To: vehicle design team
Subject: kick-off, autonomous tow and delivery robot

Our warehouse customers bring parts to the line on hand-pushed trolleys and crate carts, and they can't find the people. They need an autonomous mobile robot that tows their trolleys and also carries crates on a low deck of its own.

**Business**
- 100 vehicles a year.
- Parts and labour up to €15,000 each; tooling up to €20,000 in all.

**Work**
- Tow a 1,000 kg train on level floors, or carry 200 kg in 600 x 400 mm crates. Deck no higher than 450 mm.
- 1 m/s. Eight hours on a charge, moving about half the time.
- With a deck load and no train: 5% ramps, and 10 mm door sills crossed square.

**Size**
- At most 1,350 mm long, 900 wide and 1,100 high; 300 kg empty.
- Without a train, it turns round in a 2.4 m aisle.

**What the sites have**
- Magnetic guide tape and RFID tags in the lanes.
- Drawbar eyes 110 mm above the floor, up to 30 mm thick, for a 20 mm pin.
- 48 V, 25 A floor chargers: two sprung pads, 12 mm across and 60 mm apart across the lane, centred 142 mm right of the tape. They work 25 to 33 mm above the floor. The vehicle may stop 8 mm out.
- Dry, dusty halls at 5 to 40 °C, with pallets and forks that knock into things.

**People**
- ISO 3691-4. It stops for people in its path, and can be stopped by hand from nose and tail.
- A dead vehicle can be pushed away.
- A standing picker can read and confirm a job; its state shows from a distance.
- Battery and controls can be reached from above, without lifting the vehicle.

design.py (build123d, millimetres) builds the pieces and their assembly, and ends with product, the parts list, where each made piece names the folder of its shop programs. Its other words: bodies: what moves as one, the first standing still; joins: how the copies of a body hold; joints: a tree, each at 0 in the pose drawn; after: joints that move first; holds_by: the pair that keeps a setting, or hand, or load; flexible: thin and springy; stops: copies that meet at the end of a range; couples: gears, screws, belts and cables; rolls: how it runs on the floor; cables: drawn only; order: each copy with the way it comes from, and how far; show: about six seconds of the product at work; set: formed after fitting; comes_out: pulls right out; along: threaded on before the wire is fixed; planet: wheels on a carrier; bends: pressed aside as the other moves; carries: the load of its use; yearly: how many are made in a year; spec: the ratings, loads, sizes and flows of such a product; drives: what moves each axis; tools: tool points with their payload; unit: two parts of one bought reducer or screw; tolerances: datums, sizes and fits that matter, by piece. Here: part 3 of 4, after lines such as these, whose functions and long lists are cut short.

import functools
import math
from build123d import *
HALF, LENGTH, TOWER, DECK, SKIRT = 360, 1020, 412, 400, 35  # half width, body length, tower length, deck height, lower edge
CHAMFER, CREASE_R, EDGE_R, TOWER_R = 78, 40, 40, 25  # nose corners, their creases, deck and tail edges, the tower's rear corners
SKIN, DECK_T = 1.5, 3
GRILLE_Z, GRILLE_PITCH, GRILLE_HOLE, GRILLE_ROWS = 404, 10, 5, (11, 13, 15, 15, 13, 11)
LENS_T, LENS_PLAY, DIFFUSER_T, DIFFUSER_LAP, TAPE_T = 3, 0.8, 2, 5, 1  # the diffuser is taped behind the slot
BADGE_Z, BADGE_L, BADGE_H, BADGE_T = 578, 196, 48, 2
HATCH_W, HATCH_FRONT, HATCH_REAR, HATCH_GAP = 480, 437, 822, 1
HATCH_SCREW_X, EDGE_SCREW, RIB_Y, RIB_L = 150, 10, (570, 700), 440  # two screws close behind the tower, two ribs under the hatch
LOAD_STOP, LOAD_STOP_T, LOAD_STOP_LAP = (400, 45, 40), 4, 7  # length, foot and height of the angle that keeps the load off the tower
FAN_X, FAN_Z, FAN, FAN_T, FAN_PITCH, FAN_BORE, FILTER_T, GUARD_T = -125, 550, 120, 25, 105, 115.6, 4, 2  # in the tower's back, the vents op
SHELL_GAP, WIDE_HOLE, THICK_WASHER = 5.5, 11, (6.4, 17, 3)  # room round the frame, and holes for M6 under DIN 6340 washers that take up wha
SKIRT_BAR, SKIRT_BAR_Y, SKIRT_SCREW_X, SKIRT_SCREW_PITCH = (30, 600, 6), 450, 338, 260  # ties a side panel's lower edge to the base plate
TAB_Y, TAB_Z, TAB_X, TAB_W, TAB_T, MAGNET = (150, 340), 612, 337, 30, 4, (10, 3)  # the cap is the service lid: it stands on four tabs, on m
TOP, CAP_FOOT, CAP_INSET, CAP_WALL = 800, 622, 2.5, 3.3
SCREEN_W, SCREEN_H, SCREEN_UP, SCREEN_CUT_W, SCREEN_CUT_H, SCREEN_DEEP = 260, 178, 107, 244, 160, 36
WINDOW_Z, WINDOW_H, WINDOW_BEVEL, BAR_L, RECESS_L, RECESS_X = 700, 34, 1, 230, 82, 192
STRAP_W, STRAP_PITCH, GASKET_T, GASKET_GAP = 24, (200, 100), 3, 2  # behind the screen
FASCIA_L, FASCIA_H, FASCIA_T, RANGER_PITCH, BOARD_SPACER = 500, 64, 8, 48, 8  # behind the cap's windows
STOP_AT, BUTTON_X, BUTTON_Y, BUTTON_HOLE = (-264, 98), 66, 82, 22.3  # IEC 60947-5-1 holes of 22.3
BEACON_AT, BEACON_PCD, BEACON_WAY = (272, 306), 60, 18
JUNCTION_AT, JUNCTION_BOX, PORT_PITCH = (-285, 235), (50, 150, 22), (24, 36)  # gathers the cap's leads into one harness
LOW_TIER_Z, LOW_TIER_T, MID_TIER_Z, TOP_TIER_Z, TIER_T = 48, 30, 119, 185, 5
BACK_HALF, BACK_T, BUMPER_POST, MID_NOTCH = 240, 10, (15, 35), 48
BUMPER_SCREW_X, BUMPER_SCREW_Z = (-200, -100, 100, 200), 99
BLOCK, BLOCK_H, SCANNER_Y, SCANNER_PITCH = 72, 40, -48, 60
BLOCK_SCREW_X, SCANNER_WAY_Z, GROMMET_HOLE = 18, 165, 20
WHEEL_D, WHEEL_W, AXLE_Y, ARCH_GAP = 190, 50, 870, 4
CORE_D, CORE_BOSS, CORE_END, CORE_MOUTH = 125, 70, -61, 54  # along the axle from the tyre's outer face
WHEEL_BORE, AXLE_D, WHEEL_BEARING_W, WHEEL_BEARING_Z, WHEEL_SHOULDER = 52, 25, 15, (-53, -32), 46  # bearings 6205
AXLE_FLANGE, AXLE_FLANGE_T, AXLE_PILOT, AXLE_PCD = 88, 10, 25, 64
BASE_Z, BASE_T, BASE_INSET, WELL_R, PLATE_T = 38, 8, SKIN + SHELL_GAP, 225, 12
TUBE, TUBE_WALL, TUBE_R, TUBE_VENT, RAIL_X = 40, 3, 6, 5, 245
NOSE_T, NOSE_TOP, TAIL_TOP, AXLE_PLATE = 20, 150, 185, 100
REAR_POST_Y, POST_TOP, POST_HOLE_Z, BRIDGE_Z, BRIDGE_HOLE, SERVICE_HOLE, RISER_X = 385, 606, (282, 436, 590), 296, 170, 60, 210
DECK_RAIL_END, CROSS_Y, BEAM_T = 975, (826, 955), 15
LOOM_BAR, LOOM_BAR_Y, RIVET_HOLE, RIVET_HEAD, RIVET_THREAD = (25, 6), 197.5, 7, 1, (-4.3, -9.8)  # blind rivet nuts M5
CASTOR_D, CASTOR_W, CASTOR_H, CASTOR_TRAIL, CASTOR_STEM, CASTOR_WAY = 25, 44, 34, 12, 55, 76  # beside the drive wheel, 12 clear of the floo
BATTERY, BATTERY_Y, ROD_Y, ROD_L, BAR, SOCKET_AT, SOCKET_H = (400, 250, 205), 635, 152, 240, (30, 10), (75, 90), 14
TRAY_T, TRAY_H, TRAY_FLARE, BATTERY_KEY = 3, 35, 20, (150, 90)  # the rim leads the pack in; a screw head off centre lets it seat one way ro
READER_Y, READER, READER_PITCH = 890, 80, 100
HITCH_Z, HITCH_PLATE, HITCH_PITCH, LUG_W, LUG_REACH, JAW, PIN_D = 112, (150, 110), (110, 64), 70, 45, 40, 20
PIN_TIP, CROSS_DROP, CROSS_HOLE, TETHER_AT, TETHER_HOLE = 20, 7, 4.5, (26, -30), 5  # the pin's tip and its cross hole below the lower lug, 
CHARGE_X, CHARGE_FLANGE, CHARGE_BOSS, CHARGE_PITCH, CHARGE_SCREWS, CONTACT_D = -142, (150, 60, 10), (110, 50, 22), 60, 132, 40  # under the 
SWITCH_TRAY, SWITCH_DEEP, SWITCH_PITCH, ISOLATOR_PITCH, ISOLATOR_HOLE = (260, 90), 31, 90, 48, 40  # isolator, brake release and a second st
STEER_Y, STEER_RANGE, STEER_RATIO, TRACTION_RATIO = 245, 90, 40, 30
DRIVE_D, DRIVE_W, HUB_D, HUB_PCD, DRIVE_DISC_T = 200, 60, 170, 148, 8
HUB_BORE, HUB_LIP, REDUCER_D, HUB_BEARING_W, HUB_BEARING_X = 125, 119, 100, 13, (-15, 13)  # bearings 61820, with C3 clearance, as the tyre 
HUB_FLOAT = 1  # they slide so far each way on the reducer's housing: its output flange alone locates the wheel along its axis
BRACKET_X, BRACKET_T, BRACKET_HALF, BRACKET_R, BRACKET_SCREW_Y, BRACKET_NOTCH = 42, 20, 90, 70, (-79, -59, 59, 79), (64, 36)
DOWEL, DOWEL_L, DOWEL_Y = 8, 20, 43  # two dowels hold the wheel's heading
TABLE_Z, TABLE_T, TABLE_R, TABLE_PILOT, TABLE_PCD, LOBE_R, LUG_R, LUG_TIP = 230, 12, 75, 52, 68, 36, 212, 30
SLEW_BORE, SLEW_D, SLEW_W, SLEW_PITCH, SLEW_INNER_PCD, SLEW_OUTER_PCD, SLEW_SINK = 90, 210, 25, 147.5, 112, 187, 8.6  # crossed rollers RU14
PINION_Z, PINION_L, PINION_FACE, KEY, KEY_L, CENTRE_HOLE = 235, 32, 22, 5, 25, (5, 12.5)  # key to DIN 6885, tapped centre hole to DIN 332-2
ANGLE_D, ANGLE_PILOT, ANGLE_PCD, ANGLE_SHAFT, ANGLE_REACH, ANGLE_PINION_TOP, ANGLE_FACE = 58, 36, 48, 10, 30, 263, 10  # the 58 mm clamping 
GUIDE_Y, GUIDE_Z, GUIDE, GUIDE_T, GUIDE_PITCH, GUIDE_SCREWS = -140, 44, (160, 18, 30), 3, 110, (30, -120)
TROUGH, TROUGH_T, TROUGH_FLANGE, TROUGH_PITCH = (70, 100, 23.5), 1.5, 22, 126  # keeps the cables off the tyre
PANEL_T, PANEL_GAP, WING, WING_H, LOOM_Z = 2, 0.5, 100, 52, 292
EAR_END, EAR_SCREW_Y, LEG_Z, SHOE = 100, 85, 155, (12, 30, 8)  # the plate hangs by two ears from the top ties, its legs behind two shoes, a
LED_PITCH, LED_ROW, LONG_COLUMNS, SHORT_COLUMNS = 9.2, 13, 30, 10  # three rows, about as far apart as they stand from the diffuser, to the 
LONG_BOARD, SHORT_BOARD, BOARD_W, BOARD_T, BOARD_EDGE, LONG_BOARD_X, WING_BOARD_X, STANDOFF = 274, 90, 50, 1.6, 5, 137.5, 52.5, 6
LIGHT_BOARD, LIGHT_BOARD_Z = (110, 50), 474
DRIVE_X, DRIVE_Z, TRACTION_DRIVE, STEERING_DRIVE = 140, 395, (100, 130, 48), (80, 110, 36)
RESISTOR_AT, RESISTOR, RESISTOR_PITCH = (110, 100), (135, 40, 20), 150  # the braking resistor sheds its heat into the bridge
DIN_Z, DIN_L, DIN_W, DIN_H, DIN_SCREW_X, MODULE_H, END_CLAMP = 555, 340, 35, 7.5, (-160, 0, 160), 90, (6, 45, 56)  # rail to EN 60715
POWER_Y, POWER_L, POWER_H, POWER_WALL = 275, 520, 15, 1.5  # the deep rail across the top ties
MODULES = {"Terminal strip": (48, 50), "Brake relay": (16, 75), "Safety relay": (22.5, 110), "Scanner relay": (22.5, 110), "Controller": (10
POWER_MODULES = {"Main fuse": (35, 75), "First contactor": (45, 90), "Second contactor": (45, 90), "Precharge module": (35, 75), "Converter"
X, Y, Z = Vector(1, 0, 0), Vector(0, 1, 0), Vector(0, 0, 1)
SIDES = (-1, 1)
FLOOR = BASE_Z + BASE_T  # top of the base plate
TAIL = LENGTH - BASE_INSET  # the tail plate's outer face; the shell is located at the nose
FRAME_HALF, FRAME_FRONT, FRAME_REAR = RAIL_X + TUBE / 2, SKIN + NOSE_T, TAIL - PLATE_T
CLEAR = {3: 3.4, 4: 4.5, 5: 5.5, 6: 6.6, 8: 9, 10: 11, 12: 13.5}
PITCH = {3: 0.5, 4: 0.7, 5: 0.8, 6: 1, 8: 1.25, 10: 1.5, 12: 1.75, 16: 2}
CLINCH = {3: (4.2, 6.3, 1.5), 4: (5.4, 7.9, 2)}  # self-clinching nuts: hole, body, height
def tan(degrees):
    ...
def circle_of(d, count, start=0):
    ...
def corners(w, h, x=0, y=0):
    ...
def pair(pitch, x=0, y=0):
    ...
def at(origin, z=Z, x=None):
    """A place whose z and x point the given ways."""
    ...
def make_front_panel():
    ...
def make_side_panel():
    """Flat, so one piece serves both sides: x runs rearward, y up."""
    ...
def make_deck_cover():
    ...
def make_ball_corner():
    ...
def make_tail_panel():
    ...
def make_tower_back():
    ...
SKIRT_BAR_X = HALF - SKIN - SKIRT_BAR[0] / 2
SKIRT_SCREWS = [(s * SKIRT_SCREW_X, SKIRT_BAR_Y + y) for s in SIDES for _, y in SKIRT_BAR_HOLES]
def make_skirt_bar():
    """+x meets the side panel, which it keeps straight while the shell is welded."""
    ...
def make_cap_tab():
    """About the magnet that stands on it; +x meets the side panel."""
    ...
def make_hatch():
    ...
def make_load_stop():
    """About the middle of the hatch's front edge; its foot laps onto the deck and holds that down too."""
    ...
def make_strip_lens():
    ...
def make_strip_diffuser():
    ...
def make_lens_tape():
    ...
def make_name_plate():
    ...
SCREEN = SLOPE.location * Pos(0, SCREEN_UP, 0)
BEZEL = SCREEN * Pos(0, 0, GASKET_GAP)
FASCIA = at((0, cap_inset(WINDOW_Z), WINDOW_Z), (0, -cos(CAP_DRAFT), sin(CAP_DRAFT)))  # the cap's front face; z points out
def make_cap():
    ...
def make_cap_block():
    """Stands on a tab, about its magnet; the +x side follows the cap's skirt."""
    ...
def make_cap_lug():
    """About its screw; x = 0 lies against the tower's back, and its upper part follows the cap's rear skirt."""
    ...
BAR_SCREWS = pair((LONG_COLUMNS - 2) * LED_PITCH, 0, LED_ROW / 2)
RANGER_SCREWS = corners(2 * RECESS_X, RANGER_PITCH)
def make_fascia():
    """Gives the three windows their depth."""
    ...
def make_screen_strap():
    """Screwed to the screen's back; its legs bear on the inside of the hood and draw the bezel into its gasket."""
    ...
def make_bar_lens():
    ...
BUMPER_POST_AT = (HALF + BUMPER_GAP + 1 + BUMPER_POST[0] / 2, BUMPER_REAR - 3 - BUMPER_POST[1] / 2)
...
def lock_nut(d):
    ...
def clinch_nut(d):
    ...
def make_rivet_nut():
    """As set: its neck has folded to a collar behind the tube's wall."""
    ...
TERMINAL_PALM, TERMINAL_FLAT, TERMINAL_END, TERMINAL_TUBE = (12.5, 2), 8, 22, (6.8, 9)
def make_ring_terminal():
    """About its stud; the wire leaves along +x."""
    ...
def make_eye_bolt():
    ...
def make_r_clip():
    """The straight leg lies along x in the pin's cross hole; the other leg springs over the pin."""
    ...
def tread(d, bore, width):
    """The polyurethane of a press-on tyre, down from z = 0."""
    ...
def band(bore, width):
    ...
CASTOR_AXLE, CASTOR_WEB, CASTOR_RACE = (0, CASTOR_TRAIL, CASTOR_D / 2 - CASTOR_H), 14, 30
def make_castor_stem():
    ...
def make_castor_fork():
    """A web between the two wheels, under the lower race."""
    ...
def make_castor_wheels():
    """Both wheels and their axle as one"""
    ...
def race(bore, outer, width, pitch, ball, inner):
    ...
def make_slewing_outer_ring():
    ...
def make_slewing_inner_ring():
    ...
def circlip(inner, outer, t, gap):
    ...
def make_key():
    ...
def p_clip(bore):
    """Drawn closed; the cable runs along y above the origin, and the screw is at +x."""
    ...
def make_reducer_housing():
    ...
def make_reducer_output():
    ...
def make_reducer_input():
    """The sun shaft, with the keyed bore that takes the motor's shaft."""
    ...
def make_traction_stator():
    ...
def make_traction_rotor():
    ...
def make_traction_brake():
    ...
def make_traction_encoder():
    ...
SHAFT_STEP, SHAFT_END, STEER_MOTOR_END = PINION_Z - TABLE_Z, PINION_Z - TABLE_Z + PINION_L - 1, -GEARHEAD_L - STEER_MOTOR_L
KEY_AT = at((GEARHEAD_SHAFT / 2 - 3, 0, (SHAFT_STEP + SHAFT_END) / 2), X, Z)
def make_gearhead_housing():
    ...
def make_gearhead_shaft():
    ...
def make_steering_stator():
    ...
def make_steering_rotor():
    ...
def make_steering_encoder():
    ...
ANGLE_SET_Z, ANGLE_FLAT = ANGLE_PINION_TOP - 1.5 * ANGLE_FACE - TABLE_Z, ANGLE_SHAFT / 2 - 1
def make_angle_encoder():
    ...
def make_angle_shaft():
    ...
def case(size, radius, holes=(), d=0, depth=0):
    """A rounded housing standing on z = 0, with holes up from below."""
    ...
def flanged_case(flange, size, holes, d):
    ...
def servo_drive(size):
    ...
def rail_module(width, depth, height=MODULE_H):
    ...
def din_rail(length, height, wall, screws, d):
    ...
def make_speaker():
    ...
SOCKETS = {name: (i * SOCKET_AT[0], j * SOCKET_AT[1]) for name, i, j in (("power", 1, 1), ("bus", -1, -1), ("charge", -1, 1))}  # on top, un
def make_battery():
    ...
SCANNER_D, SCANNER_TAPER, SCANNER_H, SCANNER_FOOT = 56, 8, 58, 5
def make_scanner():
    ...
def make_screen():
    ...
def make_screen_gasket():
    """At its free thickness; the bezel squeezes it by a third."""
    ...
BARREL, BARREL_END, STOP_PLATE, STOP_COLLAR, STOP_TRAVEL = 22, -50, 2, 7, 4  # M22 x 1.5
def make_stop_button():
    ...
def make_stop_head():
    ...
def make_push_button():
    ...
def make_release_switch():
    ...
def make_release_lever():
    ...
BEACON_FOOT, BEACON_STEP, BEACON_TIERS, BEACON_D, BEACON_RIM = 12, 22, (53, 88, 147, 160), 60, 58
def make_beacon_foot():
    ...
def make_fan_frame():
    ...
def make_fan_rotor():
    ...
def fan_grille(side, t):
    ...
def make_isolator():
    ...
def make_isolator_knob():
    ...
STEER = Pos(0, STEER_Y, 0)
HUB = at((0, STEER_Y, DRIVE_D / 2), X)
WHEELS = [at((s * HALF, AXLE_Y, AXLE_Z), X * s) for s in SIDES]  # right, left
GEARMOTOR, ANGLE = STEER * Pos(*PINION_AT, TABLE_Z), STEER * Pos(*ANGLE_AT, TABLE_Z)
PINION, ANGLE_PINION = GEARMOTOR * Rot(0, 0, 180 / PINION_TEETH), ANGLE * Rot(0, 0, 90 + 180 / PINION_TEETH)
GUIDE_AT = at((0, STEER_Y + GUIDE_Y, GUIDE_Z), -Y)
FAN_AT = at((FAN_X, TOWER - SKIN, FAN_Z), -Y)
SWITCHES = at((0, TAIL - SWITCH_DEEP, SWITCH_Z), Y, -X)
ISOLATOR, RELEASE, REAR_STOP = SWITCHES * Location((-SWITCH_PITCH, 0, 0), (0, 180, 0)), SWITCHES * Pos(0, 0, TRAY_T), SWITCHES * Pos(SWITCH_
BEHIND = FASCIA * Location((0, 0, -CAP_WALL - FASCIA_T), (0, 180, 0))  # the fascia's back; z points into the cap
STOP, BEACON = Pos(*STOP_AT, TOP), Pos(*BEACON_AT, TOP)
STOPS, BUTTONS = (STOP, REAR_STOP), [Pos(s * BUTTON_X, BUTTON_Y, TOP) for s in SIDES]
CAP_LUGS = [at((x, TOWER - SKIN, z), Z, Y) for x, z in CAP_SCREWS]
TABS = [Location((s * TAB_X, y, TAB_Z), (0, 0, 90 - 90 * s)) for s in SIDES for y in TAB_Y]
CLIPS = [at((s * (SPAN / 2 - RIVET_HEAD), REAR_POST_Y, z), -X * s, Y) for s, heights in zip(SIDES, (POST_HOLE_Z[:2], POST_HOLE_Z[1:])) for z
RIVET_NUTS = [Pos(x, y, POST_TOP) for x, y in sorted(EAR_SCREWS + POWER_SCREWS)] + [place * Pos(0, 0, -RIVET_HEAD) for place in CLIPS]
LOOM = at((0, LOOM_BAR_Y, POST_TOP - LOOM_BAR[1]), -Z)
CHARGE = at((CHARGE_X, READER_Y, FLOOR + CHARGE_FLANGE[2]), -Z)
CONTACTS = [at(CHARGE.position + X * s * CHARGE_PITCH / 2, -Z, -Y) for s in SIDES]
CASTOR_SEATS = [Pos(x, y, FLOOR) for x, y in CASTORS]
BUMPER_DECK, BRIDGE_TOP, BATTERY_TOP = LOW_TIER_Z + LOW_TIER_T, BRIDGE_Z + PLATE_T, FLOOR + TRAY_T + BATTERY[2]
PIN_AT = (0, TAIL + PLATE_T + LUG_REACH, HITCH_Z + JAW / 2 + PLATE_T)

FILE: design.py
R_CLIP = Pos(*PIN_AT) * at((0, 0, CROSS_Z), -Z, -X)
LIMIT_Z, LIMIT_L, BOARD_Z = TABLE_TOP + 2, 80, STANDOFF - PANEL_T
DOWN = Rot(180, 0, 0)
TERMINALS = [place * DOWN * Pos(0, 0, NUT_H) for place in CONTACTS]
JUNCTION = Pos(*JUNCTION_AT, TOP - CAP_WALL) * DOWN
POWER_Z = EAR_Z + POWER_H - DIN_H  # the modules' foot on the deep rail


def along_rail(modules):
    """The x of each module and of both end clamps, 2 apart."""
    widths = [width + 2 for width, _ in modules.values()]
    places = {name: sum(widths) / 2 - sum(widths[:k]) - widths[k] / 2 for k, name in enumerate(modules)}
    return places, [s * (sum(widths) + END_CLAMP[0]) / 2 for s in SIDES]


(MODULE_X, CLAMP_X), (POWER_X, POWER_CLAMP_X) = along_rail(MODULES), along_rail(POWER_MODULES)


def spots(place, points, z=0, flip=False):
    """Places for fasteners on a face of `place`; flipped, their shanks point along its +z."""
    return [place * Pos(x, y, z) * (DOWN if flip else Location()) for x, y in points]


if __name__ == "__main__":
    side_panel, ball_corner, cap_tab, cap_block, middle_tier, bumper_post = make_side_panel(), make_ball_corner(), make_cap_tab(), make_cap_block(), make_middle_tier(), make_bumper_post()
    rail, tower_post, tie, deck_post, deck_rail, cross_member = make_rail(), make_tower_post(), make_tie(), make_deck_post(), make_deck_rail(), make_cross_member()
    axle_plate, stub_axle, wheel_core, rear_tyre, bearing_spacer, hub_disc = make_axle_plate(), make_stub_axle(), make_wheel_core(), tread(WHEEL_D, CORE_D, WHEEL_W), make_bearing_spacer(), make_hub_disc()
    axle_washer, hitch_lug, charge_contact, stop_post, stop_buffer = make_axle_washer(), make_hitch_lug(), make_charge_contact(), make_stop_post(), make_stop_buffer()
    post_cap, plate_shoe, skirt_bar, hatch_rib, cap_lug = make_post_cap(), make_plate_shoe(), make_skirt_bar(), make_hatch_rib(), make_cap_lug()
    long_led_board, short_led_board, cable_clip, ring_terminal = make_long_led_board(), make_short_led_board(), p_clip(POST_CLIP), make_ring_terminal()
    eye_bolt, castor_fork, stop_head, thick_washer = make_eye_bolt(), make_castor_fork(), make_stop_head(), sleeve(*THICK_WASHER[:2], 0, THICK_WASHER[2])
    hub_inner, hub_outer = (race(REDUCER_D, HUB_BORE, HUB_BEARING_W, 112.5, 6.2, inner) for inner in (True, False))
    axle_nut, castor_nut, battery_nut, nut, limit_nut = lock_nut(AXLE_THREAD), lock_nut(10), lock_nut(8), hex_nut(8, 13, NUT_H), hex_nut(12, 15, 2.5)
    ranger, screen_strap = flanged_case((RECESS_L + 12, RANGER_PITCH + 10, 3), (60, 34, 22), corners(0, RANGER_PITCH)[:2], CLEAR[3]), make_screen_strap()
    world, front = Location(), at((0, 0, 0), -Y)

    assembly = Compound(children=[
        Pos(0, 0, BASE_Z) * make_base_plate(),  # Base plate-1
        *[at((s * RAIL_X, FRAME_FRONT, FLOOR + TUBE / 2), Z, Y) * rail for s in SIDES],  # Rail
        at((0, FRAME_FRONT, FLOOR), -Y) * make_nose_plate(),  # Nose plate-1
        at((0, TAIL, 0), -Y) * make_tail_plate(),  # Tail plate-1
        SWITCHES * make_switch_tray(),  # Switch tray-1
        *[at((s * RAIL_X - SHOE[2] / 2, PANEL_FRONT, NOSE_TOP), X) * plate_shoe for s in SIDES],  # Plate shoe
        *[at((s * RAIL_X, y, RAIL_TOP), face, Z) * tower_post for s in SIDES for y, face in ((FRONT_POST_Y, -Y), (REAR_POST_Y, -X * s))],  # Tower post
        *[Pos(s * RAIL_X, REAR_POST_Y, POST_TOP) * post_cap for s in SIDES],  # Post cap
        *[Pos(s * RAIL_X, REAR_POST_Y, POST_TOP + PLATE_T) * eye_bolt for s in SIDES],  # Eye bolt
        STEER * Pos(0, 0, BRIDGE_Z) * make_bridge(),  # Bridge-1
        *[at((s * RAIL_X, FRONT_POST_Y + TUBE / 2, z), face or -X * s, Y) * tie for z, face in ((BRIDGE_TOP + TUBE / 2, None), (POST_TOP - TUBE / 2, Z)) for s in SIDES],  # Tie
        *[at((s * RAIL_X, AXLE_Y, RAIL_TOP), -X * s, Z) * deck_post for s in SIDES],  # Deck post
        *[at((s * RAIL_X, REAR_POST_Y + TUBE / 2, DECK_RAIL_Z), -Z, Y) * deck_rail for s in SIDES],  # Deck rail
        Pos(0, HATCH_FRONT, DECK - DECK_T - BEAM_T / 2) * make_hatch_beam(),  # Hatch beam-1
        Pos(0, LOOM_BAR_Y, POST_TOP - LOOM_BAR[1] / 2) * make_loom_bar(),  # Loom bar-1
        *[at((TUBE / 2 - RAIL_X, y, DECK_RAIL_Z), -Z) * cross_member for y in CROSS_Y],  # Cross member
        *[place * Pos(0, 0, AXLE_SEAT - PLATE_T) * Rot(0, 0, 90 - 90 * s) * axle_plate for s, place in zip(SIDES, WHEELS)],  # Axle plate
        Pos(0, BATTERY_Y, FLOOR) * make_battery_tray(),  # Battery tray-1
        Pos(*KEY_SCREW, FLOOR + TRAY_T) * screw("cap", 8, 12),  # Battery key screw, thread lock-1
        *[place * make_rivet_nut() for place in RIVET_NUTS],  # Rivet nut
        *[seat * make_castor_stem() for seat in CASTOR_SEATS],  # Castor stem
        *[seat * castor_fork for seat in CASTOR_SEATS],  # Castor fork
        *[seat * at(CASTOR_AXLE, X) * make_castor_wheels() for seat in CASTOR_SEATS],  # Castor wheel
        *[spot * sleeve(10.5, 20, 0, 2) for spot in spots(world, CASTORS, RAIL_TOP)],  # Castor washer
        *[spot * castor_nut for spot in spots(world, CASTORS, RAIL_TOP + 2)],  # Castor nut

        *[place * stub_axle for place in WHEELS],  # Stub axle
        *[spot * screw("cap", 10, 20) for place in WHEELS for spot in spots(place, circle_of(AXLE_PCD, 4, 45), AXLE_COLLAR)],  # Axle screw
        *[place * wheel_core for place in WHEELS],  # Wheel core
        *[place * rear_tyre for place in WHEELS],  # Rear tyre
        *[place * band(CORE_D, WHEEL_W) for place in WHEELS],  # Rear tyre band

        *[place * Pos(0, 0, z) * sleeve(AXLE_D, 33.6, 0, WHEEL_BEARING_W) for place in WHEELS for z in WHEEL_BEARING_Z],  # Wheel bearing inner ring
        *[place * Pos(0, 0, z) * sleeve(34, WHEEL_BORE, 0, WHEEL_BEARING_W) for place in WHEELS for z in WHEEL_BEARING_Z],  # Wheel bearing outer ring
        *[place * Pos(0, 0, WHEEL_BEARING_Z[1] - SPACER_L) * bearing_spacer for place in WHEELS],  # Bearing spacer
        *[place * Pos(0, 0, AXLE_END) * axle_washer for place in WHEELS],  # Axle washer
        *[place * Pos(0, 0, AXLE_END + AXLE_WASHER) * axle_nut for place in WHEELS],  # Axle nut
        *[place * hub_disc for place in WHEELS],  # Hub disc
        *[spot * screw("button", 5, 12) for place in WHEELS for spot in spots(place, DISC_SCREWS, DISC_SEAT)],  # Hub disc screw, thread lock

        STEER * make_ring_gear(),  # Ring gear-1
        *[spot * screw("cap", 10, 25) for spot in spots(STEER, RING_SCREWS + STOP_POSTS, BRIDGE_TOP)],  # Bridge screw
        STEER * Pos(0, 0, SLEW_Z) * make_slewing_outer_ring(),  # Slewing bearing outer ring-1
        STEER * Pos(0, 0, SLEW_Z) * make_slewing_inner_ring(),  # Slewing bearing inner ring-1
        *[spot * screw("cap", 8, 30) for spot in spots(STEER, OUTER_RING_SCREWS, SLEW_Z + SLEW_SINK, True)],  # Outer ring screw
        STEER * make_steering_hub(),  # Steering hub-1
        *[spot * screw("cap", 8, 20) for spot in spots(STEER, INNER_RING_SCREWS, TABLE_TOP + SLEW_SINK, True)],  # Inner ring screw
        STEER * Pos(0, 0, TABLE_Z) * make_turntable(),  # Turntable-1
        *[spot * screw("cap", 8, 30) for spot in spots(STEER, TABLE_SCREWS, TABLE_Z, True)],  # Turntable screw
        STEER * Pos(0, 0, TABLE_Z) * make_cable_trough(),  # Cable trough-1
        *[spot * screw("button", 5, 8) for spot in spots(STEER, TROUGH_SCREWS, TABLE_Z - TROUGH_T, True)],  # Trough screw, thread lock
        HUB * Pos(0, 0, BRACKET_X) * make_wheel_bracket(),  # Wheel bracket-1
        *[spot * screw("cap", 10, 30) for spot in spots(STEER, BRACKET_SCREWS, TABLE_TOP)],  # Bracket screw
        *[spot * turned((0, 0), (DOWEL, 0, 0.8), (DOWEL, DOWEL_L, 0.8), (0, DOWEL_L)) for spot in spots(STEER, DOWELS, TABLE_Z - DOWEL_L / 2)],  # Bracket dowel
        HUB * make_reducer_housing(),  # Hub reducer housing-1
        HUB * make_reducer_output(),  # Hub reducer output-1
        HUB * make_reducer_input(),  # Hub reducer input-1
        *[spot * screw("cap", 6, 30) for spot in spots(HUB, REDUCER_SCREWS, BRACKET_X + BRACKET_T)],  # Reducer screw
        *[HUB * Pos(0, 0, z) * hub_inner for z in HUB_BEARING_X],  # Hub bearing inner ring
        *[HUB * Pos(0, 0, z) * hub_outer for z in HUB_BEARING_X],  # Hub bearing outer ring
        HUB * Pos(0, 0, HUB_BEARING_X[1] - HUB_SPACER_L) * make_hub_spacer(),  # Hub spacer-1
        HUB * Pos(0, 0, HUB_BEARING_X[0] - HUB_FLOAT - 2) * circlip(96.5, 107, 2, 6),  # Hub circlip-1
        HUB * make_drive_hub(),  # Drive hub-1
        HUB * Pos(0, 0, RIM) * tread(DRIVE_D, HUB_D, DRIVE_W),  # Drive tyre-1
        HUB * Pos(0, 0, RIM) * band(HUB_D, DRIVE_W),  # Drive tyre band-1
        HUB * make_drive_disc(),  # Drive disc-1
        *[spot * screw("cap", 6, 20) for spot in spots(HUB, HUB_SCREWS + OUTPUT_SCREWS, -RIM - DRIVE_DISC_T, True)],  # Drive disc screw
        HUB * make_traction_stator(),  # Traction motor stator-1
        HUB * make_traction_rotor(),  # Traction motor rotor-1
        HUB * make_traction_brake(),  # Traction brake-1
        HUB * make_traction_encoder(),  # Traction encoder-1
        *[spot * screw("cap", 5, 20) for spot in spots(HUB, SERVO_SCREWS, SERVO_Z + 10)],  # Motor screw
        GEARMOTOR * make_gearhead_housing(),  # Steering gearbox housing-1
        PINION * make_gearhead_shaft(),  # Steering gearbox shaft-1
        GEARMOTOR * make_steering_stator(),  # Steering motor stator-1
        GEARMOTOR * make_steering_rotor(),  # Steering motor rotor-1
        GEARMOTOR * make_steering_encoder(),  # Steering motor encoder-1
        *[spot * screw("cap", 5, 16) for spot in spots(STEER, GEARHEAD_SCREWS, TABLE_TOP - HEAD_SINK)],  # Gearbox screw
        PINION * KEY_AT * make_key(),  # Pinion key-1
        PINION * Pos(0, 0, SHAFT_STEP) * make_steering_pinion(),  # Steering pinion-1
        PINION * Pos(0, 0, SHAFT_STEP + PINION_L) * make_pinion_end_plate(),  # Pinion end plate-1
        PINION * Pos(0, 0, SHAFT_STEP + PINION_L + END_PLATE_T) * screw("cap", CENTRE_HOLE[0], 16),  # Pinion screw, thread lock-1
        ANGLE * make_angle_encoder(),  # Steering angle encoder-1
        ANGLE_PINION * make_angle_shaft(),  # Steering angle encoder shaft-1
        *[spot * screw("cap", 4, 16) for spot in spots(STEER, ANGLE_SCREWS, TABLE_TOP - HEAD_SINK)],  # Encoder screw
        ANGLE_PINION * Pos(0, 0, ANGLE_PINION_TOP - TABLE_Z) * DOWN * make_encoder_pinion(),  # Encoder pinion-1
        ANGLE_PINION * at((ANGLE_FLAT + 6, 0, ANGLE_SET_Z), X) * screw("set", 4, 6),  # Set screw, thread lock-1
        STEER * Pos(0, 0, TABLE_Z) * make_guide_bracket(),  # Guide bracket-1
        *[spot * screw("cap", 6, 12) for spot in spots(STEER, GUIDE_BRACKET_SCREWS, TABLE_Z - GUIDE_T, True)],  # Guide bracket screw, thread lock
        GUIDE_AT * case((GUIDE[0], GUIDE[2], GUIDE[1]), 3, pair(GUIDE_PITCH), 4, 12),  # Guide sensor-1
        *[spot * screw("cap", 4, 12) for spot in spots(GUIDE_AT, pair(GUIDE_PITCH), -GUIDE_T, True)],  # Guide sensor screw, thread lock
        *[spot * stop_post for spot in spots(STEER, STOP_POSTS, BRIDGE_Z)],  # Stop post
        *[spot * stop_buffer for spot in spots(STEER, STOP_POSTS, BRIDGE_Z)],  # Stop buffer
        *[spot * turned((0, 0), (12, 0, 0.5), (12, LIMIT_L, 1), (0, LIMIT_L)) for spot in spots(STEER, LIMITS, LIMIT_Z)],  # Limit switch
        *[spot * limit_nut for spot in spots(STEER, LIMITS, BRIDGE_TOP)],  # Limit switch nut
        Pos(*RESISTOR_AT, BRIDGE_TOP) * flanged_case((RESISTOR_PITCH + 15, RESISTOR[1], 2), RESISTOR, pair(RESISTOR_PITCH), CLEAR[5]),  # Braking resistor-1
        *[spot * screw("cap", 5, 12) for spot in spots(STEER, RESISTOR_SCREWS, BRIDGE_TOP + 2)],  # Resistor screw, thread lock

        Pos(0, READER_Y, FLOOR) * flanged_case((READER_PITCH + 16, READER, 4), (READER, READER, 30), pair(READER_PITCH), CLEAR[5]),  # Tag reader-1
        *[spot * screw("cap", 5, 12) for spot in spots(world, READER_SCREWS, FLOOR + 4)],  # Reader screw, thread lock
        Pos(0, BATTERY_Y, FLOOR + TRAY_T) * make_battery(),  # Battery-1
        *[spot * turned((0, 0), (8, 0, 0.6), (8, -ROD_L, 0.6), (0, -ROD_L)) for spot in spots(world, RODS, BASE_Z + ROD_L)],  # Battery rod
        *[spot * nut for spot in spots(world, RODS, FLOOR)],  # Rod nut
        Pos(0, BATTERY_Y, BATTERY_TOP) * make_battery_bar(),  # Battery bar-1
        *[spot * battery_nut for spot in spots(world, RODS, BATTERY_TOP + BAR[1])],  # Battery nut
        at((0, TAIL, HITCH_Z), Y) * make_hitch_plate(),  # Hitch plate-1
        *[Pos(*PIN_AT[:2], z) * hitch_lug for z in (HITCH_Z - JAW / 2 - PLATE_T, HITCH_Z + JAW / 2)],  # Hitch lug
        Pos(*PIN_AT) * make_hitch_pin(),  # Hitch pin-1
        R_CLIP * make_r_clip(),  # R-clip-1
        *[spot * screw("cap", 12, 25) for spot in spots(front, HITCH_SCREWS, -TAIL - PLATE_T, True)],  # Hitch screw
        CHARGE * make_charge_block(),  # Charge block-1
        *[place * Pos(0, 0, CHARGE_BOSS[2] - CONTACT_SINK) * charge_contact for place in CONTACTS],  # Charge contact
        *[place * DOWN * Pos(0, 0, z) * nut for z in (0, NUT_H + TERMINAL_PALM[1]) for place in CONTACTS],  # Contact nut
        *[place * ring_terminal for place in TERMINALS],  # Ring terminal
        *[spot * sleeve(6.2, 8, 0, CHARGE_FLANGE[2]) for spot in spots(CHARGE, pair(CHARGE_SCREWS))],  # Charge block sleeve
        *[spot * sleeve(6.4, 12, 0, 1.6) for spot in spots(CHARGE, pair(CHARGE_SCREWS), 0, True)],  # Charge block washer
        *[spot * screw("cap", 6, 20) for spot in spots(CHARGE, pair(CHARGE_SCREWS), -1.6, True)],  # Charge block screw
        *[place * Pos(-POST_CLIP / 2 - CLIP_LAND, 0, 0) * cable_clip for place in CLIPS],  # Cable clip
        *[place * Pos(0, 0, CLIP_GRIP) * screw("button", 5, 16) for place in CLIPS],  # Clip screw, thread lock
        LOOM * p_clip(LOOM_CLIP),  # Loom clip-1
        LOOM * Pos(*LOOM_SCREW, CLIP_GRIP) * screw("button", 5, 8),  # Loom clip screw, thread lock-1
        ISOLATOR * make_isolator(),  # Isolator switch-1
        ISOLATOR * make_isolator_knob(),  # Isolator knob-1
        *[spot * screw("button", 4, 10) for spot in spots(ISOLATOR, corners(ISOLATOR_PITCH, ISOLATOR_PITCH), -TRAY_T, True)],  # Isolator screw
        RELEASE * make_release_switch(),  # Brake release switch-1
        RELEASE * make_release_lever(),  # Brake release lever-1

        world * make_electrical_plate(),  # Electrical plate-1
        *[spot * screw("button", 5, 16) for spot in spots(world, EAR_SCREWS, EAR_Z + PANEL_T)],  # Plate screw, thread lock
        *[on_front(x, z) * clinch_nut(4) for x, z in GEAR_SCREWS],  # Clinch nut M4
        *[on_back(x, z) * clinch_nut(3) for x, z in SPEAKER_SCREWS],  # Clinch nut M3
        *[place * Pos(0, 0, -PANEL_T) * sleeve(3, 4.2, 0, STANDOFF) for place in STANDOFFS],  # Standoff
        *[place * Pos(0, 0, BOARD_Z + BOARD_T) * screw("pan", 3, 6) for place in STANDOFFS],  # Board screw
        *[place * long_led_board for place in [seat * Pos(0, 0, BOARD_Z) for seat in LONG_SEATS] + [BEHIND * Location((0, 0, LENS_T + BOARD_SPACER + BOARD_T), (0, 180, 0))]],  # Long LED board
        *[seat * Pos(0, 0, BOARD_Z) * short_led_board for seat in WING_SEATS],  # Short LED board
        LIGHT_SEAT * Pos(0, 0, BOARD_Z) * make_light_board(),  # Light board-1
        on_front(0, LOOM_Z) * grommet(PANEL_T),  # Loom grommet-1
        on_front(0, GRILLE_Z) * make_speaker(),  # Speaker-1
        *[on_front(x, z) * Pos(0, 0, 1) * screw("pan", 3, 6) for x, z in SPEAKER_SCREWS],  # Speaker screw, thread lock
        on_back(DRIVE_X, DRIVE_Z) * servo_drive(TRACTION_DRIVE),  # Traction servo drive-1
        on_back(-DRIVE_X, DRIVE_Z) * servo_drive(STEERING_DRIVE),  # Steering servo drive-1
        *[on_back(x, z) * Pos(0, 0, 4) * screw("button", 4, 10) for x, z in DRIVE_FEET[1] + DRIVE_FEET[-1]],  # Drive screw, thread lock
        on_back(0, DIN_Z) * din_rail(DIN_L, DIN_H, 1, DIN_SCREW_X, CLEAR[4]),  # DIN rail-1
        *[on_back(x, DIN_Z) * Pos(0, 0, 1) * screw("button", 4, 6) for x in DIN_SCREW_X],  # Rail screw, thread lock
        on_back(MODULE_X["Terminal strip"], DIN_Z) * rail_module(*MODULES["Terminal strip"]),  # Terminal strip-1
        on_back(MODULE_X["Brake relay"], DIN_Z) * rail_module(*MODULES["Brake relay"]),  # Brake relay-1
        on_back(MODULE_X["Safety relay"], DIN_Z) * rail_module(*MODULES["Safety relay"]),  # Safety relay-1
        on_back(MODULE_X["Scanner relay"], DIN_Z) * rail_module(*MODULES["Scanner relay"]),  # Scanner relay-1
        on_back(MODULE_X["Controller"], DIN_Z) * rail_module(*MODULES["Controller"]),  # Controller-1
        on_back(MODULE_X["Radio"], DIN_Z) * rail_module(*MODULES["Radio"]),  # Radio-1
        Pos(MODULE_X["Radio"], PANEL_BACK + 55, DIN_Z + MODULE_H / 2) * turned((0, 0), (12, 0), (12, 30), (8, 150, 2), (0, 150)),  # Radio antenna-1
        on_back(MODULE_X["Voice module"], DIN_Z) * rail_module(*MODULES["Voice module"]),  # Voice module-1
        Pos(0, POWER_Y, EAR_Z) * din_rail(POWER_L, POWER_H, POWER_WALL, (-RAIL_X, RAIL_X), CLEAR[6]),  # Power rail-1
        *[spot * screw("button", 5, 16) for spot in spots(world, POWER_SCREWS, EAR_Z + POWER_WALL)],  # Power rail screw, thread lock
        Pos(POWER_X["Main fuse"], POWER_Y, POWER_Z) * rail_module(*POWER_MODULES["Main fuse"]),  # Main fuse-1
        *[Pos(POWER_X[name], POWER_Y, POWER_Z) * rail_module(*POWER_MODULES[name]) for name in ("First contactor", "Second contactor")],  # Contactor
        Pos(POWER_X["Precharge module"], POWER_Y, POWER_Z) * rail_module(*POWER_MODULES["Precharge module"]),  # Precharge module-1
        Pos(POWER_X["Converter"], POWER_Y, POWER_Z) * rail_module(*POWER_MODULES["Converter"]),  # Converter-1
        Pos(POWER_X["Buffer battery"], POWER_Y, POWER_Z) * rail_module(*POWER_MODULES["Buffer battery"]),  # Buffer battery-1
        Pos(POWER_X["Cap socket"], POWER_Y, POWER_Z) * rail_module(*POWER_MODULES["Cap socket"]),  # Cap socket-1
        *[place * rail_module(*END_CLAMP) for place in [on_back(x, DIN_Z) for x in CLAMP_X] + [Pos(x, POWER_Y, POWER_Z) for x in POWER_CLAMP_X]],  # End clamp

        world * make_front_panel(),  # Front panel-1
        at((0, 0, SCANNER_WAY_Z), -Y) * grommet(SKIN),  # Scanner grommet-1
        *[at((x, 0, 0), X) * side_panel for x in (-HALF, HALF - SKIN)],  # Side panel
        world * make_deck_cover(),  # Deck cover-1
        *[Location((s * (HALF - EDGE_R), LENGTH - EDGE_R, DECK - EDGE_R), (0, 0, 45 - 45 * s)) * ball_corner for s in SIDES],  # Ball corner
        world * make_tail_panel(),  # Tail panel-1
        world * make_tower_back(),  # Tower back-1
        *[place * Pos(0, 0, -TAB_T) * cap_tab for place in TABS],  # Cap tab
        *[Location((s * SKIRT_BAR_X, SKIRT_BAR_Y, FLOOR + SKIRT_BAR[2] / 2), (0, 0, 90 - 90 * s)) * skirt_bar for s in SIDES],  # Skirt bar
        *[spot * thick_washer for spot in spots(world, SKIRT_SCREWS, BASE_Z, True)],  # Skirt washer
        *[spot * screw("button", 6, 20) for spot in spots(world, SKIRT_SCREWS, BASE_Z - THICK_WASHER[2], True)],  # Skirt screw, thread lock
        Pos(0, (HATCH_FRONT + HATCH_REAR) / 2, DECK - DECK_T) * make_hatch(),  # Hatch-1
        *[at((-RIB_L / 2, y, DECK_RAIL_Z), -Z) * hatch_rib for y in RIB_Y],  # Hatch rib
        Pos(0, HATCH_FRONT, DECK) * make_load_stop(),  # Load stop-1
        *[spot * thick_washer for spot in spots(world, HATCH_SCREWS, DECK + LOAD_STOP_T)],  # Hatch washer
        *[spot * screw("button", 6, 20) for spot in spots(world, HATCH_SCREWS, DECK + LOAD_STOP_T + THICK_WASHER[2])],  # Hatch screw
        world * make_strip_lens(),  # Strip lens-1
        world * make_strip_diffuser(),  # Strip diffuser-1
        world * make_lens_tape(),  # Lens tape-1
        at((0, 0, BADGE_Z), -Y) * case((BADGE_L - 20, BADGE_H - 10, TAPE_T), 6),  # Name plate tape-1
        at((0, -TAPE_T, BADGE_Z), -Y) * make_name_plate(),  # Name plate-1
        FAN_AT * make_fan_frame(),  # Fan frame-1
        FAN_AT * make_fan_rotor(),  # Fan rotor-1
        FAN_AT * Pos(0, 0, -SKIN - FILTER_T) * fan_grille(FAN + 4, FILTER_T),  # Fan filter-1
        *[spot * screw("pan", 4.8, 13) for spot in spots(FAN_AT, corners(FAN_PITCH, FAN_PITCH), -SKIN - FILTER_T, True)],  # Fan screw
        FAN_AT * Pos(0, 0, FAN_T) * fan_grille(FAN, GUARD_T),  # Fan guard-1
        *[spot * screw("pan", 4.8, 9.5) for spot in spots(FAN_AT, corners(FAN_PITCH, FAN_PITCH), FAN_T + GUARD_T)],  # Guard screw

        world * make_cap(),  # Cap-1
        *[place * cap_block for place in TABS],  # Cap block
        *[place * turned((0, 0), (MAGNET[0], 0, 0.2), (*MAGNET, 0.2), (0, MAGNET[1])) for place in TABS],  # Cap magnet
        *[place * cap_lug for place in CAP_LUGS],  # Cap lug
        *[place * at((0, 0, 0), X) * sleeve(5, 6, -8, 0) for place in CAP_LUGS],  # Cap insert
        *[place * at((SKIN, 0, 0), X) * screw("button", 5, 10) for place in CAP_LUGS],  # Cap screw
        JUNCTION * case((JUNCTION_BOX[0] - 12, JUNCTION_BOX[1] - 12, TAPE_T), 3),  # Junction box tape-1
        JUNCTION * Pos(0, 0, TAPE_T) * case(JUNCTION_BOX, 5),  # Junction box-1
        FASCIA * Pos(0, 0, -CAP_WALL - FASCIA_T) * make_fascia(),  # Fascia-1
        BEHIND * make_bar_lens(),  # Bar lens-1
        *[spot * sleeve(3.2, 6, 0, BOARD_SPACER) for spot in spots(BEHIND, BAR_SCREWS, LENS_T)],  # Board spacer
        *[spot * screw("pan", 2.9, 19) for spot in spots(BEHIND, BAR_SCREWS, LENS_T + BOARD_SPACER + BOARD_T)],  # Bar screw
        *[BEHIND * Pos(-s * RECESS_X, 0, 0) * ranger for s in SIDES],  # Range sensor
        *[spot * screw("pan", 2.9, 9.5) for spot in spots(BEHIND, RANGER_SCREWS, 3)],  # Range sensor screw
        SCREEN * make_screen_gasket(),  # Screen gasket-1
        BEZEL * make_screen(),  # Touchscreen-1
        BEZEL * Pos(0, 0, 1.5) * case((SCREEN_CUT_W - 2, SCREEN_CUT_H - 2, 1), 2),  # Touchscreen glass-1
        *[BEZEL * Pos(0, s * STRAP_PITCH[1] / 2, -SCREEN_DEEP - PANEL_T) * screen_strap for s in SIDES],  # Screen strap
        *[spot * screw("button", 4, 8) for spot in spots(BEZEL, corners(*STRAP_PITCH), -SCREEN_DEEP - PANEL_T, True)],  # Strap screw
        *[place * turned((BUTTON_HOLE, 0), (70, 0), (70, STOP_PLATE, 0.8), (BUTTON_HOLE, STOP_PLATE)) for place in STOPS],  # Stop button plate
        *[place * make_stop_button() for place in STOPS],  # Stop button
        *[place * stop_head for place in STOPS],  # Stop button head
        BUTTONS[0] * make_push_button(),  # Start button-1
        BUTTONS[0] * turned((0, -6), (18, -6), (18, 1.5), (0, 1.5)),  # Start button cap-1
        BUTTONS[1] * make_push_button(),  # Reset button-1
        BUTTONS[1] * turned((0, -6), (18, -6), (18, 1.5), (0, 1.5)),  # Reset button cap-1
        *[place * Pos(0, 0, -t) * DOWN * sleeve(BARREL, 29, 0, 6) for t, places in ((CAP_WALL, (STOP, *BUTTONS)), (TRAY_T, (REAR_STOP, RELEASE))) for place in places],  # Button ring nut
        BEACON * make_beacon_foot(),  # Stack light foot-1
        BEACON * sleeve(0, BEACON_D, *BEACON_TIERS[0:2]),  # Stack light red tier-1
        BEACON * sleeve(0, BEACON_D, *BEACON_TIERS[1:3]),  # Stack light blue tier-1
        BEACON * turned((0, BEACON_TIERS[2]), (BEACON_RIM, BEACON_TIERS[2]), (BEACON_RIM, BEACON_TIERS[3], 1.5), (0, BEACON_TIERS[3])),  # Stack light lid-1
        *[spot * sleeve(4.3, 9, 0, 0.5) for spot in spots(BEACON, circle_of(BEACON_PCD, 3, 90), -CAP_WALL, True)],  # Stack light spring washer
        *[spot * screw("button", 4, 10) for spot in spots(BEACON, circle_of(BEACON_PCD, 3, 90), -CAP_WALL - 0.5, True)],  # Stack light screw

        Pos(0, 0, LOW_TIER_Z) * make_low_tier(),  # Low tier-1
        at((0, 0, BUMPER_DECK), -Y) * make_bumper_back(),  # Bumper back-1
        *[Pos(s * BUMPER_POST_AT[0], BUMPER_POST_AT[1], BUMPER_DECK) * bumper_post for s in SIDES],  # Bumper post
        *[at((0, 0, MID_TIER_Z + TIER_T * (s < 0)), Z * s, X * s) * middle_tier for s in SIDES],  # Middle tier
        Pos(0, 0, TOP_TIER_Z) * make_top_tier(),  # Top tier-1
        *[at((x, -BACK_T, BUMPER_SCREW_Z), -Y) * screw("sunk", 10, 30) for x in BUMPER_SCREW_X],  # Bumper screw
        Pos(0, SCANNER_Y, BUMPER_DECK) * make_scanner_block(),  # Scanner block-1
        *[at((s * BLOCK_SCREW_X, SCANNER_Y, LOW_TIER_Z), -Z) * screw("sunk", 8, 45) for s in SIDES],  # Block screw
        Pos(0, SCANNER_Y, BUMPER_DECK + BLOCK_H) * make_scanner(),  # Safety scanner-1

        *[spot * screw("button", 4, 12) for spot in spots(world, corners(SCANNER_PITCH, SCANNER_PITCH, 0, SCANNER_Y), BUMPER_DECK + BLOCK_H + SCANNER_FOOT)],  # Scanner screw
    ])


# ================================================================ product

SHELL_PAINT, BLACK, FRAME_PAINT, CYAN, RED = "#33353b paint", "black paint", "#26272b paint", "#19e6f2 plastic", "#e8303a plastic"
SHEET, PLATE, C45, ALUMINIUM = "steel DC01", "mild steel S235", "steel C45", "aluminium 6061-T6"
UP, BELOW, AHEAD, ASTERN, LEFT, RIGHT = (0, 0, 1), (0, 0, -1), (0, -1, 0), (0, 1, 0), (1, 0, 0), (-1, 0, 0)


def made(material, finish, *names):
    return {name: {"folder": name.lower().replace(" ", "_"), "material": material, "finish": finish} for name in names}


def bought(name, material, finish, grams, threads=()):
    return {"bought": name, "material": material, "finish": finish, "grams": grams, **({"threads": list(threads)} if threads else {})}


def threads(d, points, mouth, end, pitch=None, male=False):
    return [{"male": male, "d": d, "pitch": pitch or PITCH[d], "from": [x, y, mouth], "to": [x, y, end]} for x, y in points]


def each(name, count, first=1):
    return [f"{name}-{k}" for k in range(first, first + count)]


def one(*names):
    return [f"{name}-1" for name in names]


def put(copies, way=None, travel=60):
    copies = [copies] if isinstance(copies, str) else copies
    return {"put": copies, **({"from": list(way), "travel": travel} if way else {})}


def group(name, *steps):
    return {"group": name, "steps": list(steps)}


def joined(kind, first, *others):
    return [[first, other, kind] for other in others]


def facing(place, sign=1):
    return [round(sign * v, 5) for v in place.z_axis.direction]


def point(place, x=0, y=0, z=0):
    return tuple((place * Pos(x, y, z)).position)


def cable(d, *route, moving=0, body="turntable", finish="black rubber"):
    """A cable through the corners of its route, bent to 3.5 diameters; the first `moving` corners move with the body."""
    route = [Vector(corner) for corner in route]
    ways = [(b - a).normalized() for a, b in zip(route, route[1:])]
    marks = [(0, route[0], ways[0])]
    for k in range(1, len(ways)):
        back = min(3.5 * d * tan(ways[k - 1].get_angle(ways[k]) / 2), *((route[k] - route[j]).length * (0.48 if 0 < j < len(ways) else 0.95) for j in (k - 1, k + 1)))
        marks += [(k, route[k] - ways[k - 1] * back, ways[k - 1]), (k, route[k] + ways[k] * back, ways[k])]
    marks.append((len(ways), route[-1], ways[-1]))
    return {"d": d, "finish": finish, "through": [[body if k < moving else "frame", [round(v, 2) for v in spot], [round(v, 4) for v in way]] for k, spot, way in marks]}


def terminal(name, top, dx=0, y=30):
    return (MODULE_X[name] + dx, PANEL_BACK + y, DIN_Z + (MODULE_H if top else -MODULE_H) / 2)


def power(name, front, dx=0, z=30):
    """A terminal of a module on the power rail."""
    return (POWER_X[name] + dx, POWER_Y + (-MODULE_H if front else MODULE_H) / 2, POWER_Z + z)


def into(z, end):
    """Across at the height z, then straight up or down to end."""
    return [(*end[:2], z), end]


def via(start, z, end):
    return [start, (*start[:2], z), *into(z, end)]


def link(out, start, end):
    """Out of one terminal on the power rail, along it and into another."""
    return [start, (start[0], start[1] + out, start[2]), (end[0], end[1] + out, end[2]), end]


def forward(start, end):
    """From the power rail over the loom bar, and down into a top terminal."""
    return [start, (start[0], LOOM_BAR_Y, start[2]), *into(start[2], end)]


def down_to(start, z, end):
    """From the power rail over the loom bar, down to the height z, and on under the controls."""
    return [start, (start[0], DROP_Y, start[2]), (start[0], DROP_Y, z), *into(z, end)]


def drive_top(side, dx=0, y=24):
    return (side * DRIVE_X + dx, PANEL_BACK + y, DRIVE_Z + (TRACTION_DRIVE if side > 0 else STEERING_DRIVE)[1] / 2)


def to_drive(side, dx, dz):
    """The last two corners into a plug on a servo drive's face."""
    x, y, z = side * DRIVE_X + dx, PANEL_BACK + (TRACTION_DRIVE if side > 0 else STEERING_DRIVE)[2], DRIVE_Z + dz
    return [(x, y + 60, z), (x, y, z)]


def steering_lead(d, start, lane, z, end):
    """Along the trough and up through the hub in the given lane; it twists between there and the loom clip, and comes down to the height z."""
    x, y = lane
    turning, top, down = [point(STEER, *spot) for spot in (*start, (x, y, TROUGH_Z))], POST_TOP - LOOM_BAR[1] - CLIP_T - LOOM_CLIP / 2 + y, LOOM_BAR_Y - 45 - y
    return cable(d, *turning, (x, STEER_Y + y, top), (x, down, top), (x, down, z), *end, moving=len(turning))


def to_trough(x, y, z):
    return [(x, y, z), (x, y, TROUGH_Z)]


def riser(side, dx=0, dy=0):
    return (side * (SPAN / 2 - RIVET_HEAD - CLIP_T - POST_CLIP / 2) + dx, REAR_POST_Y - POST_CLIP / 2 - CLIP_LAND + dy)


def up_post(lane, low, z, end):
    """Up the right rear post in its clips, past the power rail at the height z, and down into a top terminal."""
    x, y = riser(-1, *lane)
    return [(x, y, low), (x, y, z), (x, LOOM_BAR_Y, z), *into(z, end)]


def from_tail(start):
    """Out of the back of a switch in the tail and up to the cables' way under the deck."""
    return [start, (start[0], AXLE_Y, start[2]), (start[0], AXLE_Y, DECK_WAY)]


def port(i, j):
    """Across under the cap's top and up into a port of the junction box."""
    return into(CAP_WAY - 4 * j, point(JUNCTION, i * PORT_PITCH[0] / 2, (1.5 - j) * PORT_PITCH[1], TAPE_T + JUNCTION_BOX[2]))


def to_port(start, i, j):
    return [start, (*start[:2], CAP_WAY - 4 * j), *port(i, j)]


def tether(body, end, z, rise):
    """A wire rope from the hole in a hitch lug to the pin or its clip, long enough for that to be drawn out."""
    x, y = TETHER_AT[0], PIN_AT[1] + TETHER_AT[1]
    return cable(2, end, (x + 80, *end[1:]), (x + 80, y, z + rise), (x, y, z + rise), (x, y, z), moving=2, body=body, finish="bright steel")


def socket(name, dx=0):
    """Out of a socket on the battery and up to the cables' way under the deck."""
    x, y = SOCKETS[name]
    return [(x + dx, BATTERY_Y + y, z) for z in (BATTERY_TOP + SOCKET_H, DECK_WAY)]


def led_plug(seat, x):
    return [point(seat, x, BOARD_W / 2 + rise, BOARD_Z + BOARD_T + 2) for rise in (0, 16)]


TROUGH_Z, DECK_WAY, OVER, UNDER = TABLE_Z - 16, DECK - 65, DIN_Z + MODULE_H, DIN_Z - MODULE_H / 2 - 24
DROP_Y, CAP_WAY, LOOP_Z = PANEL_BACK + 135, TOP + BARREL_END - 8, DECK + 40
BUTTON_WAY, FUSE_FEED = TOP + BARREL_END - 20, power("Main fuse", False, -6, OVER + 5 - POWER_Z)
LED_PLUG_X, WING_PLUG_X, LIGHT_PLUG_X = 11 * LED_PITCH, LED_PITCH, (-36, -12, 12, 36)
SUPPLY_PLUG, MODE_PLUG = (-30, 11), (30, 6)  # place and height of the light board's JST VH and PH sockets; its outputs are XH, so no lead fits where it does harm
LIGHT_EDGE = [point(LIGHT_SEAT, x, -LIGHT_BOARD[1] / 2 + 6, BOARD_Z + BOARD_T + 7) for x in LIGHT_PLUG_X]
REDUCER = "planetary hub reducer 30:1, 70 N m, 180 peak, with sealed flange output"
TRACTION_MOTOR = "servo motor 48 V 750 W, 2.4 N m, 3000 rpm, with 4 N m spring brake 24 V and 17-bit encoder"
STEERING_MOTOR = "servo motor 48 V 200 W, 0.64 N m, 3000 rpm, with encoder and 40:1 planetary gearbox"
SLEWING, HUB_BEARING = "bolted crossed roller bearing 90 x 210 x 25, static 76.8 kN", "sealed thin section ball bearing 61820-2RS C3, 100 x 125 x 13, 18.3 kN"
ANGLE_ENCODER, SCREEN_UNIT, STOP_UNIT = "multiturn absolute encoder 58 mm, CANopen, 24 V", "touchscreen panel 10.1 inch widescreen, picture 217 x 136, cut-out 244 x 160, 24 V 8 W", "emergency stop button 22 mm, 42 mm head, twist release, 2 NC"
STACK_LIGHT, FAN_UNIT, ISOLATOR_UNIT = "stack light 60 mm, two LED tiers, 24 V 3 W", "cabinet fan 120 mm, 24 V 4 W, 135 m3/h", "battery isolator switch 48 V 100 A, 2-pole, with detent"
TAPE, CLAMP_WASHER = "double-sided acrylic foam tape, 1 mm", "hardened clamping washer DIN 6340 for M6, 6.4 x 17 x 3"
CASTOR, RELEASE_UNIT = "low twin-wheel swivel castor 25, steel fork, polyamide wheels, stem M10 x 55, 100 kg", "compact selector switch 22 mm with yellow grip and built-in changeover contact, maintained"
DRIVE_TYRE, REAR_TYRE = (f"press-on tyre {size}, cast polyurethane 92 Shore A on a steel band, {kg} kg" for size, kg in (("200 x 60, bore 170 H7", 700), ("190 x 50, bore 125 H7", 600)))
RED_LEAD, BLACK_LEAD, BLUE_LEAD, YELLOW_LEAD, BUS_LEAD, BATTERY_LEAD = "red plastic", "black plastic", "blue plastic", "yellow plastic", "#704090 plastic", "#e07020 plastic"
STANDARD = {
    "ISO4762 M4x12": ["Guide sensor screw, thread lock"], "ISO4762 M4x16": ["Encoder screw"], "ISO4762 M5x12": ["Reader screw, thread lock", "Resistor screw, thread lock"],
    "ISO4762 M5x16": ["Gearbox screw", "Pinion screw, thread lock"], "ISO4762 M5x20": ["Motor screw"], "ISO4762 M6x12": ["Guide bracket screw, thread lock"], "ISO4762 M6x20": ["Drive disc screw", "Charge block screw"],
    "ISO4762 M6x30": ["Reducer screw"], "ISO4762 M8x12": ["Battery key screw, thread lock"], "ISO4762 M8x20": ["Inner ring screw"], "ISO4762 M8x30": ["Outer ring screw", "Turntable screw"], "ISO4762 M10x20": ["Axle screw"],
    "ISO4762 M10x25": ["Bridge screw"], "ISO4762 M10x30": ["Bracket screw"], "ISO4762 M12x25": ["Hitch screw"], "ISO7380 M4x6": ["Rail screw, thread lock"], "ISO7380 M4x8": ["Strap screw"],
    "ISO7380 M4x10": ["Stack light screw", "Drive screw, thread lock", "Isolator screw"], "ISO7380 M4x12": ["Scanner screw"], "ISO7380 M5x8": ["Trough screw, thread lock", "Loom clip screw, thread lock"],
    "ISO7380 M5x10": ["Cap screw"], "ISO7380 M5x16": ["Clip screw, thread lock", "Plate screw, thread lock", "Power rail screw, thread lock"], "ISO7380 M6x20": ["Skirt screw, thread lock", "Hatch screw"],
    "ISO10642 M8x45": ["Block screw"], "ISO10642 M10x30": ["Bumper screw"], "ISO7045 M3x6": ["Board screw", "Speaker screw, thread lock"], "ISO4026 M4x6": ["Set screw, thread lock"],
    "TAPPING 2.9x9.5": ["Range sensor screw"], "TAPPING 2.9x19": ["Bar screw"], "TAPPING 4.8x9.5": ["Guard screw"], "TAPPING 4.8x13": ["Fan screw"], "ROD M8x240": ["Battery rod"], "ISO2338 8x20": ["Bracket dowel"],
    "ISO4032 M8": ["Rod nut", "Contact nut"], "ISO7040 M8": ["Battery nut"], "ISO7040 M10": ["Castor nut"], "ISO7089 M6": ["Charge block washer"], "ISO7089 M10": ["Castor washer"],
    "DIN137 M4": ["Stack light spring washer"], **{f"CLINCH M{d}": [f"Clinch nut M{d}"] for d in CLINCH},
    "STANDOFF M3x6": ["Standoff"], "INSERT M5x8": ["Cap insert"], "MAGNET 10x3": ["Cap magnet"], "BEARING 6205": ["Wheel bearing inner ring", "Wheel bearing outer ring"]}
RAIL_UNITS = [*one(*MODULES), *each("End clamp", 2)]
POWER_UNITS = ["Main fuse-1", *each("Contactor", 2), *one("Precharge module", "Converter", "Buffer battery", "Cap socket"), *each("End clamp", 2, 3)]


def bearing(name, k):
    return [f"{name} bearing inner ring-{k}", f"{name} bearing outer ring-{k}"]


def wheel_copies(k):
    return [f"{name}-{k}" for name in ("Wheel core", "Rear tyre", "Rear tyre band", "Hub disc")] + each("Wheel bearing outer ring", 2, 2 * k - 1) + each("Hub disc screw, thread lock", 6, 6 * k - 5)


def wheel_steps(k, out, inward):
    return [put(f"Stub axle-{k}", out), put(each("Axle screw", 4, 4 * k - 3), out, 120),
            group(f"rear wheel {k}", put(f"Wheel core-{k}"), put([f"Rear tyre-{k}", f"Rear tyre band-{k}"], out), put(bearing("Wheel", 2 * k), out), put(f"Bearing spacer-{k}", inward),
                  put(bearing("Wheel", 2 * k - 1), inward)),
            put(f"@rear wheel {k}", out, 120), put(f"Axle washer-{k}", out), put(f"Axle nut-{k}", out), put(f"Hub disc-{k}", out), put(each("Hub disc screw, thread lock", 6, 6 * k - 5), out)]


def castor_joints(k, side):
    seat = CASTOR_SEATS[k]
    return [{"name": f"{side} castor swivel", "type": "hinge", "on": "frame", "moves": f"{side} castor", "at": point(seat), "axis": UP},
            {"name": f"{side} castor wheel", "type": "hinge", "on": f"{side} castor", "moves": f"{side} castor wheel", "at": point(seat, *CASTOR_AXLE), "axis": LEFT}]


product = {
    "name": "Autonomous tow and delivery vehicle",
    "yearly": 100,
    "pieces": {
        **made(PLATE, FRAME_PAINT, "Rail", "Nose plate", "Tail plate", "Tower post", "Tie", "Deck post", "Deck rail", "Hatch beam", "Loom bar", "Cross member", "Axle plate", "Battery tray", "Switch tray", "Post cap", "Plate shoe"),
        "Base plate": {"folder": "base_plate", "material": PLATE, "finish": FRAME_PAINT, "threads": threads(8, RODS, BASE_T, 0)},
        "Bridge": {"folder": "bridge", "material": PLATE, "finish": FRAME_PAINT, "threads": threads(12, LIMITS, PLATE_T, 0, 1)},
        **made(SHEET, SHELL_PAINT, "Front panel", "Side panel", "Deck cover", "Ball corner", "Tail panel", "Tower back", "Hatch"),
        **made(PLATE, SHELL_PAINT, "Cap tab", "Skirt bar", "Hatch rib", "Load stop"),
        **made(PLATE, BLACK, "Low tier", "Middle tier", "Top tier", "Bumper back", "Bumper post", "Hitch plate", "Hitch lug"),
        **made(PLATE, "zinc steel", "Wheel core", "Bearing spacer", "Drive hub", "Hub spacer", "Turntable", "Wheel bracket", "Stop post", "Battery bar", "Pinion end plate"),
        **made(C45, "zinc steel", "Stub axle", "Axle washer", "Drive disc", "Steering hub", "Hitch pin"),
        **made(C45, "blackened steel", "Ring gear", "Steering pinion"),
        **made("brass C360", "brass", "Encoder pinion"),
        **made("brass C360", "nickel", "Charge contact"),
        **made(ALUMINIUM, "aluminium", "Hub disc"),
        **made(ALUMINIUM, BLACK, "Scanner block"),
        **made("aluminium 5052-H32", "aluminium", "Guide bracket"),
        **made("galvanised steel DX51D", "zinc steel", "Electrical plate", "Screen strap", "Cable trough"),
        **made("rubber NR", "black rubber", "Stop buffer"),
        **made("ABS", "black plastic", "Cap", "Cap block", "Cap lug", "Fascia"),
        **made("foam", "black rubber", "Screen gasket"),
        **made("acetal (POM)", "black plastic", "Charge block"),
        **made("acrylic", CYAN, "Strip lens", "Bar lens"),
        **made("acrylic", "white plastic", "Strip diffuser"),
        **made("acrylic", "#33353b plastic", "Name plate"),
        **made("FR4", "green plastic", "Long LED board", "Short LED board", "Light board"),
        **{name: {"bought": standard} for standard, names in STANDARD.items() for name in names},
        "Hub disc screw, thread lock": {"bought": "ISO7380 M5x12", "finish": "zinc steel"},
        "Drive tyre": bought(DRIVE_TYRE, "polyurethane", "black rubber", 500),
        "Drive tyre band": bought(DRIVE_TYRE, "steel", "bright steel", 770),
        "Rear tyre": bought(REAR_TYRE, "polyurethane", "black rubber", 880),
        "Rear tyre band": bought(REAR_TYRE, "steel", "bright steel", 470),
        "Hub circlip": {**bought("spiral shaft circlip 100 x 2, groove 96.5 x 2.15", "spring steel", "blackened steel", 26), "flexible": True},
        "Pinion key": bought("parallel key DIN6885 A 5 x 5 x 25, steel C45", C45, "bright steel", 4.7),
        "Board spacer": bought("round spacer M3 x 8, bore 3.2, outside 6, nylon", "pa6", "white plastic", 0.2),
        "Cable clip": bought("nylon P-clip 13 mm, 12 wide, M5, black", "pa6", "black plastic", 1.43),
        "Loom clip": bought("nylon P-clip 25 mm, 12 wide, M5, black", "pa6", "black plastic", 2.26),
        "Rivet nut": {**bought("blind rivet nut M5, flat head, sheet 0.5-3, steel", "zinc steel", "zinc steel", 1.96, threads(5, [(0, 0)], *RIVET_THREAD)), "set": True},
        "Ring terminal": bought("tubular cable lug with a long palm, for 10 mm2 wire and an M8 stud", "copper, tinned", "tin", 3.6),
        "Castor stem": bought(CASTOR, "zinc steel", "zinc steel", 53, threads(10, [(0, 0)], 0, CASTOR_STEM, male=True)),
        "Castor fork": bought(CASTOR, "zinc steel", "zinc steel", 64),
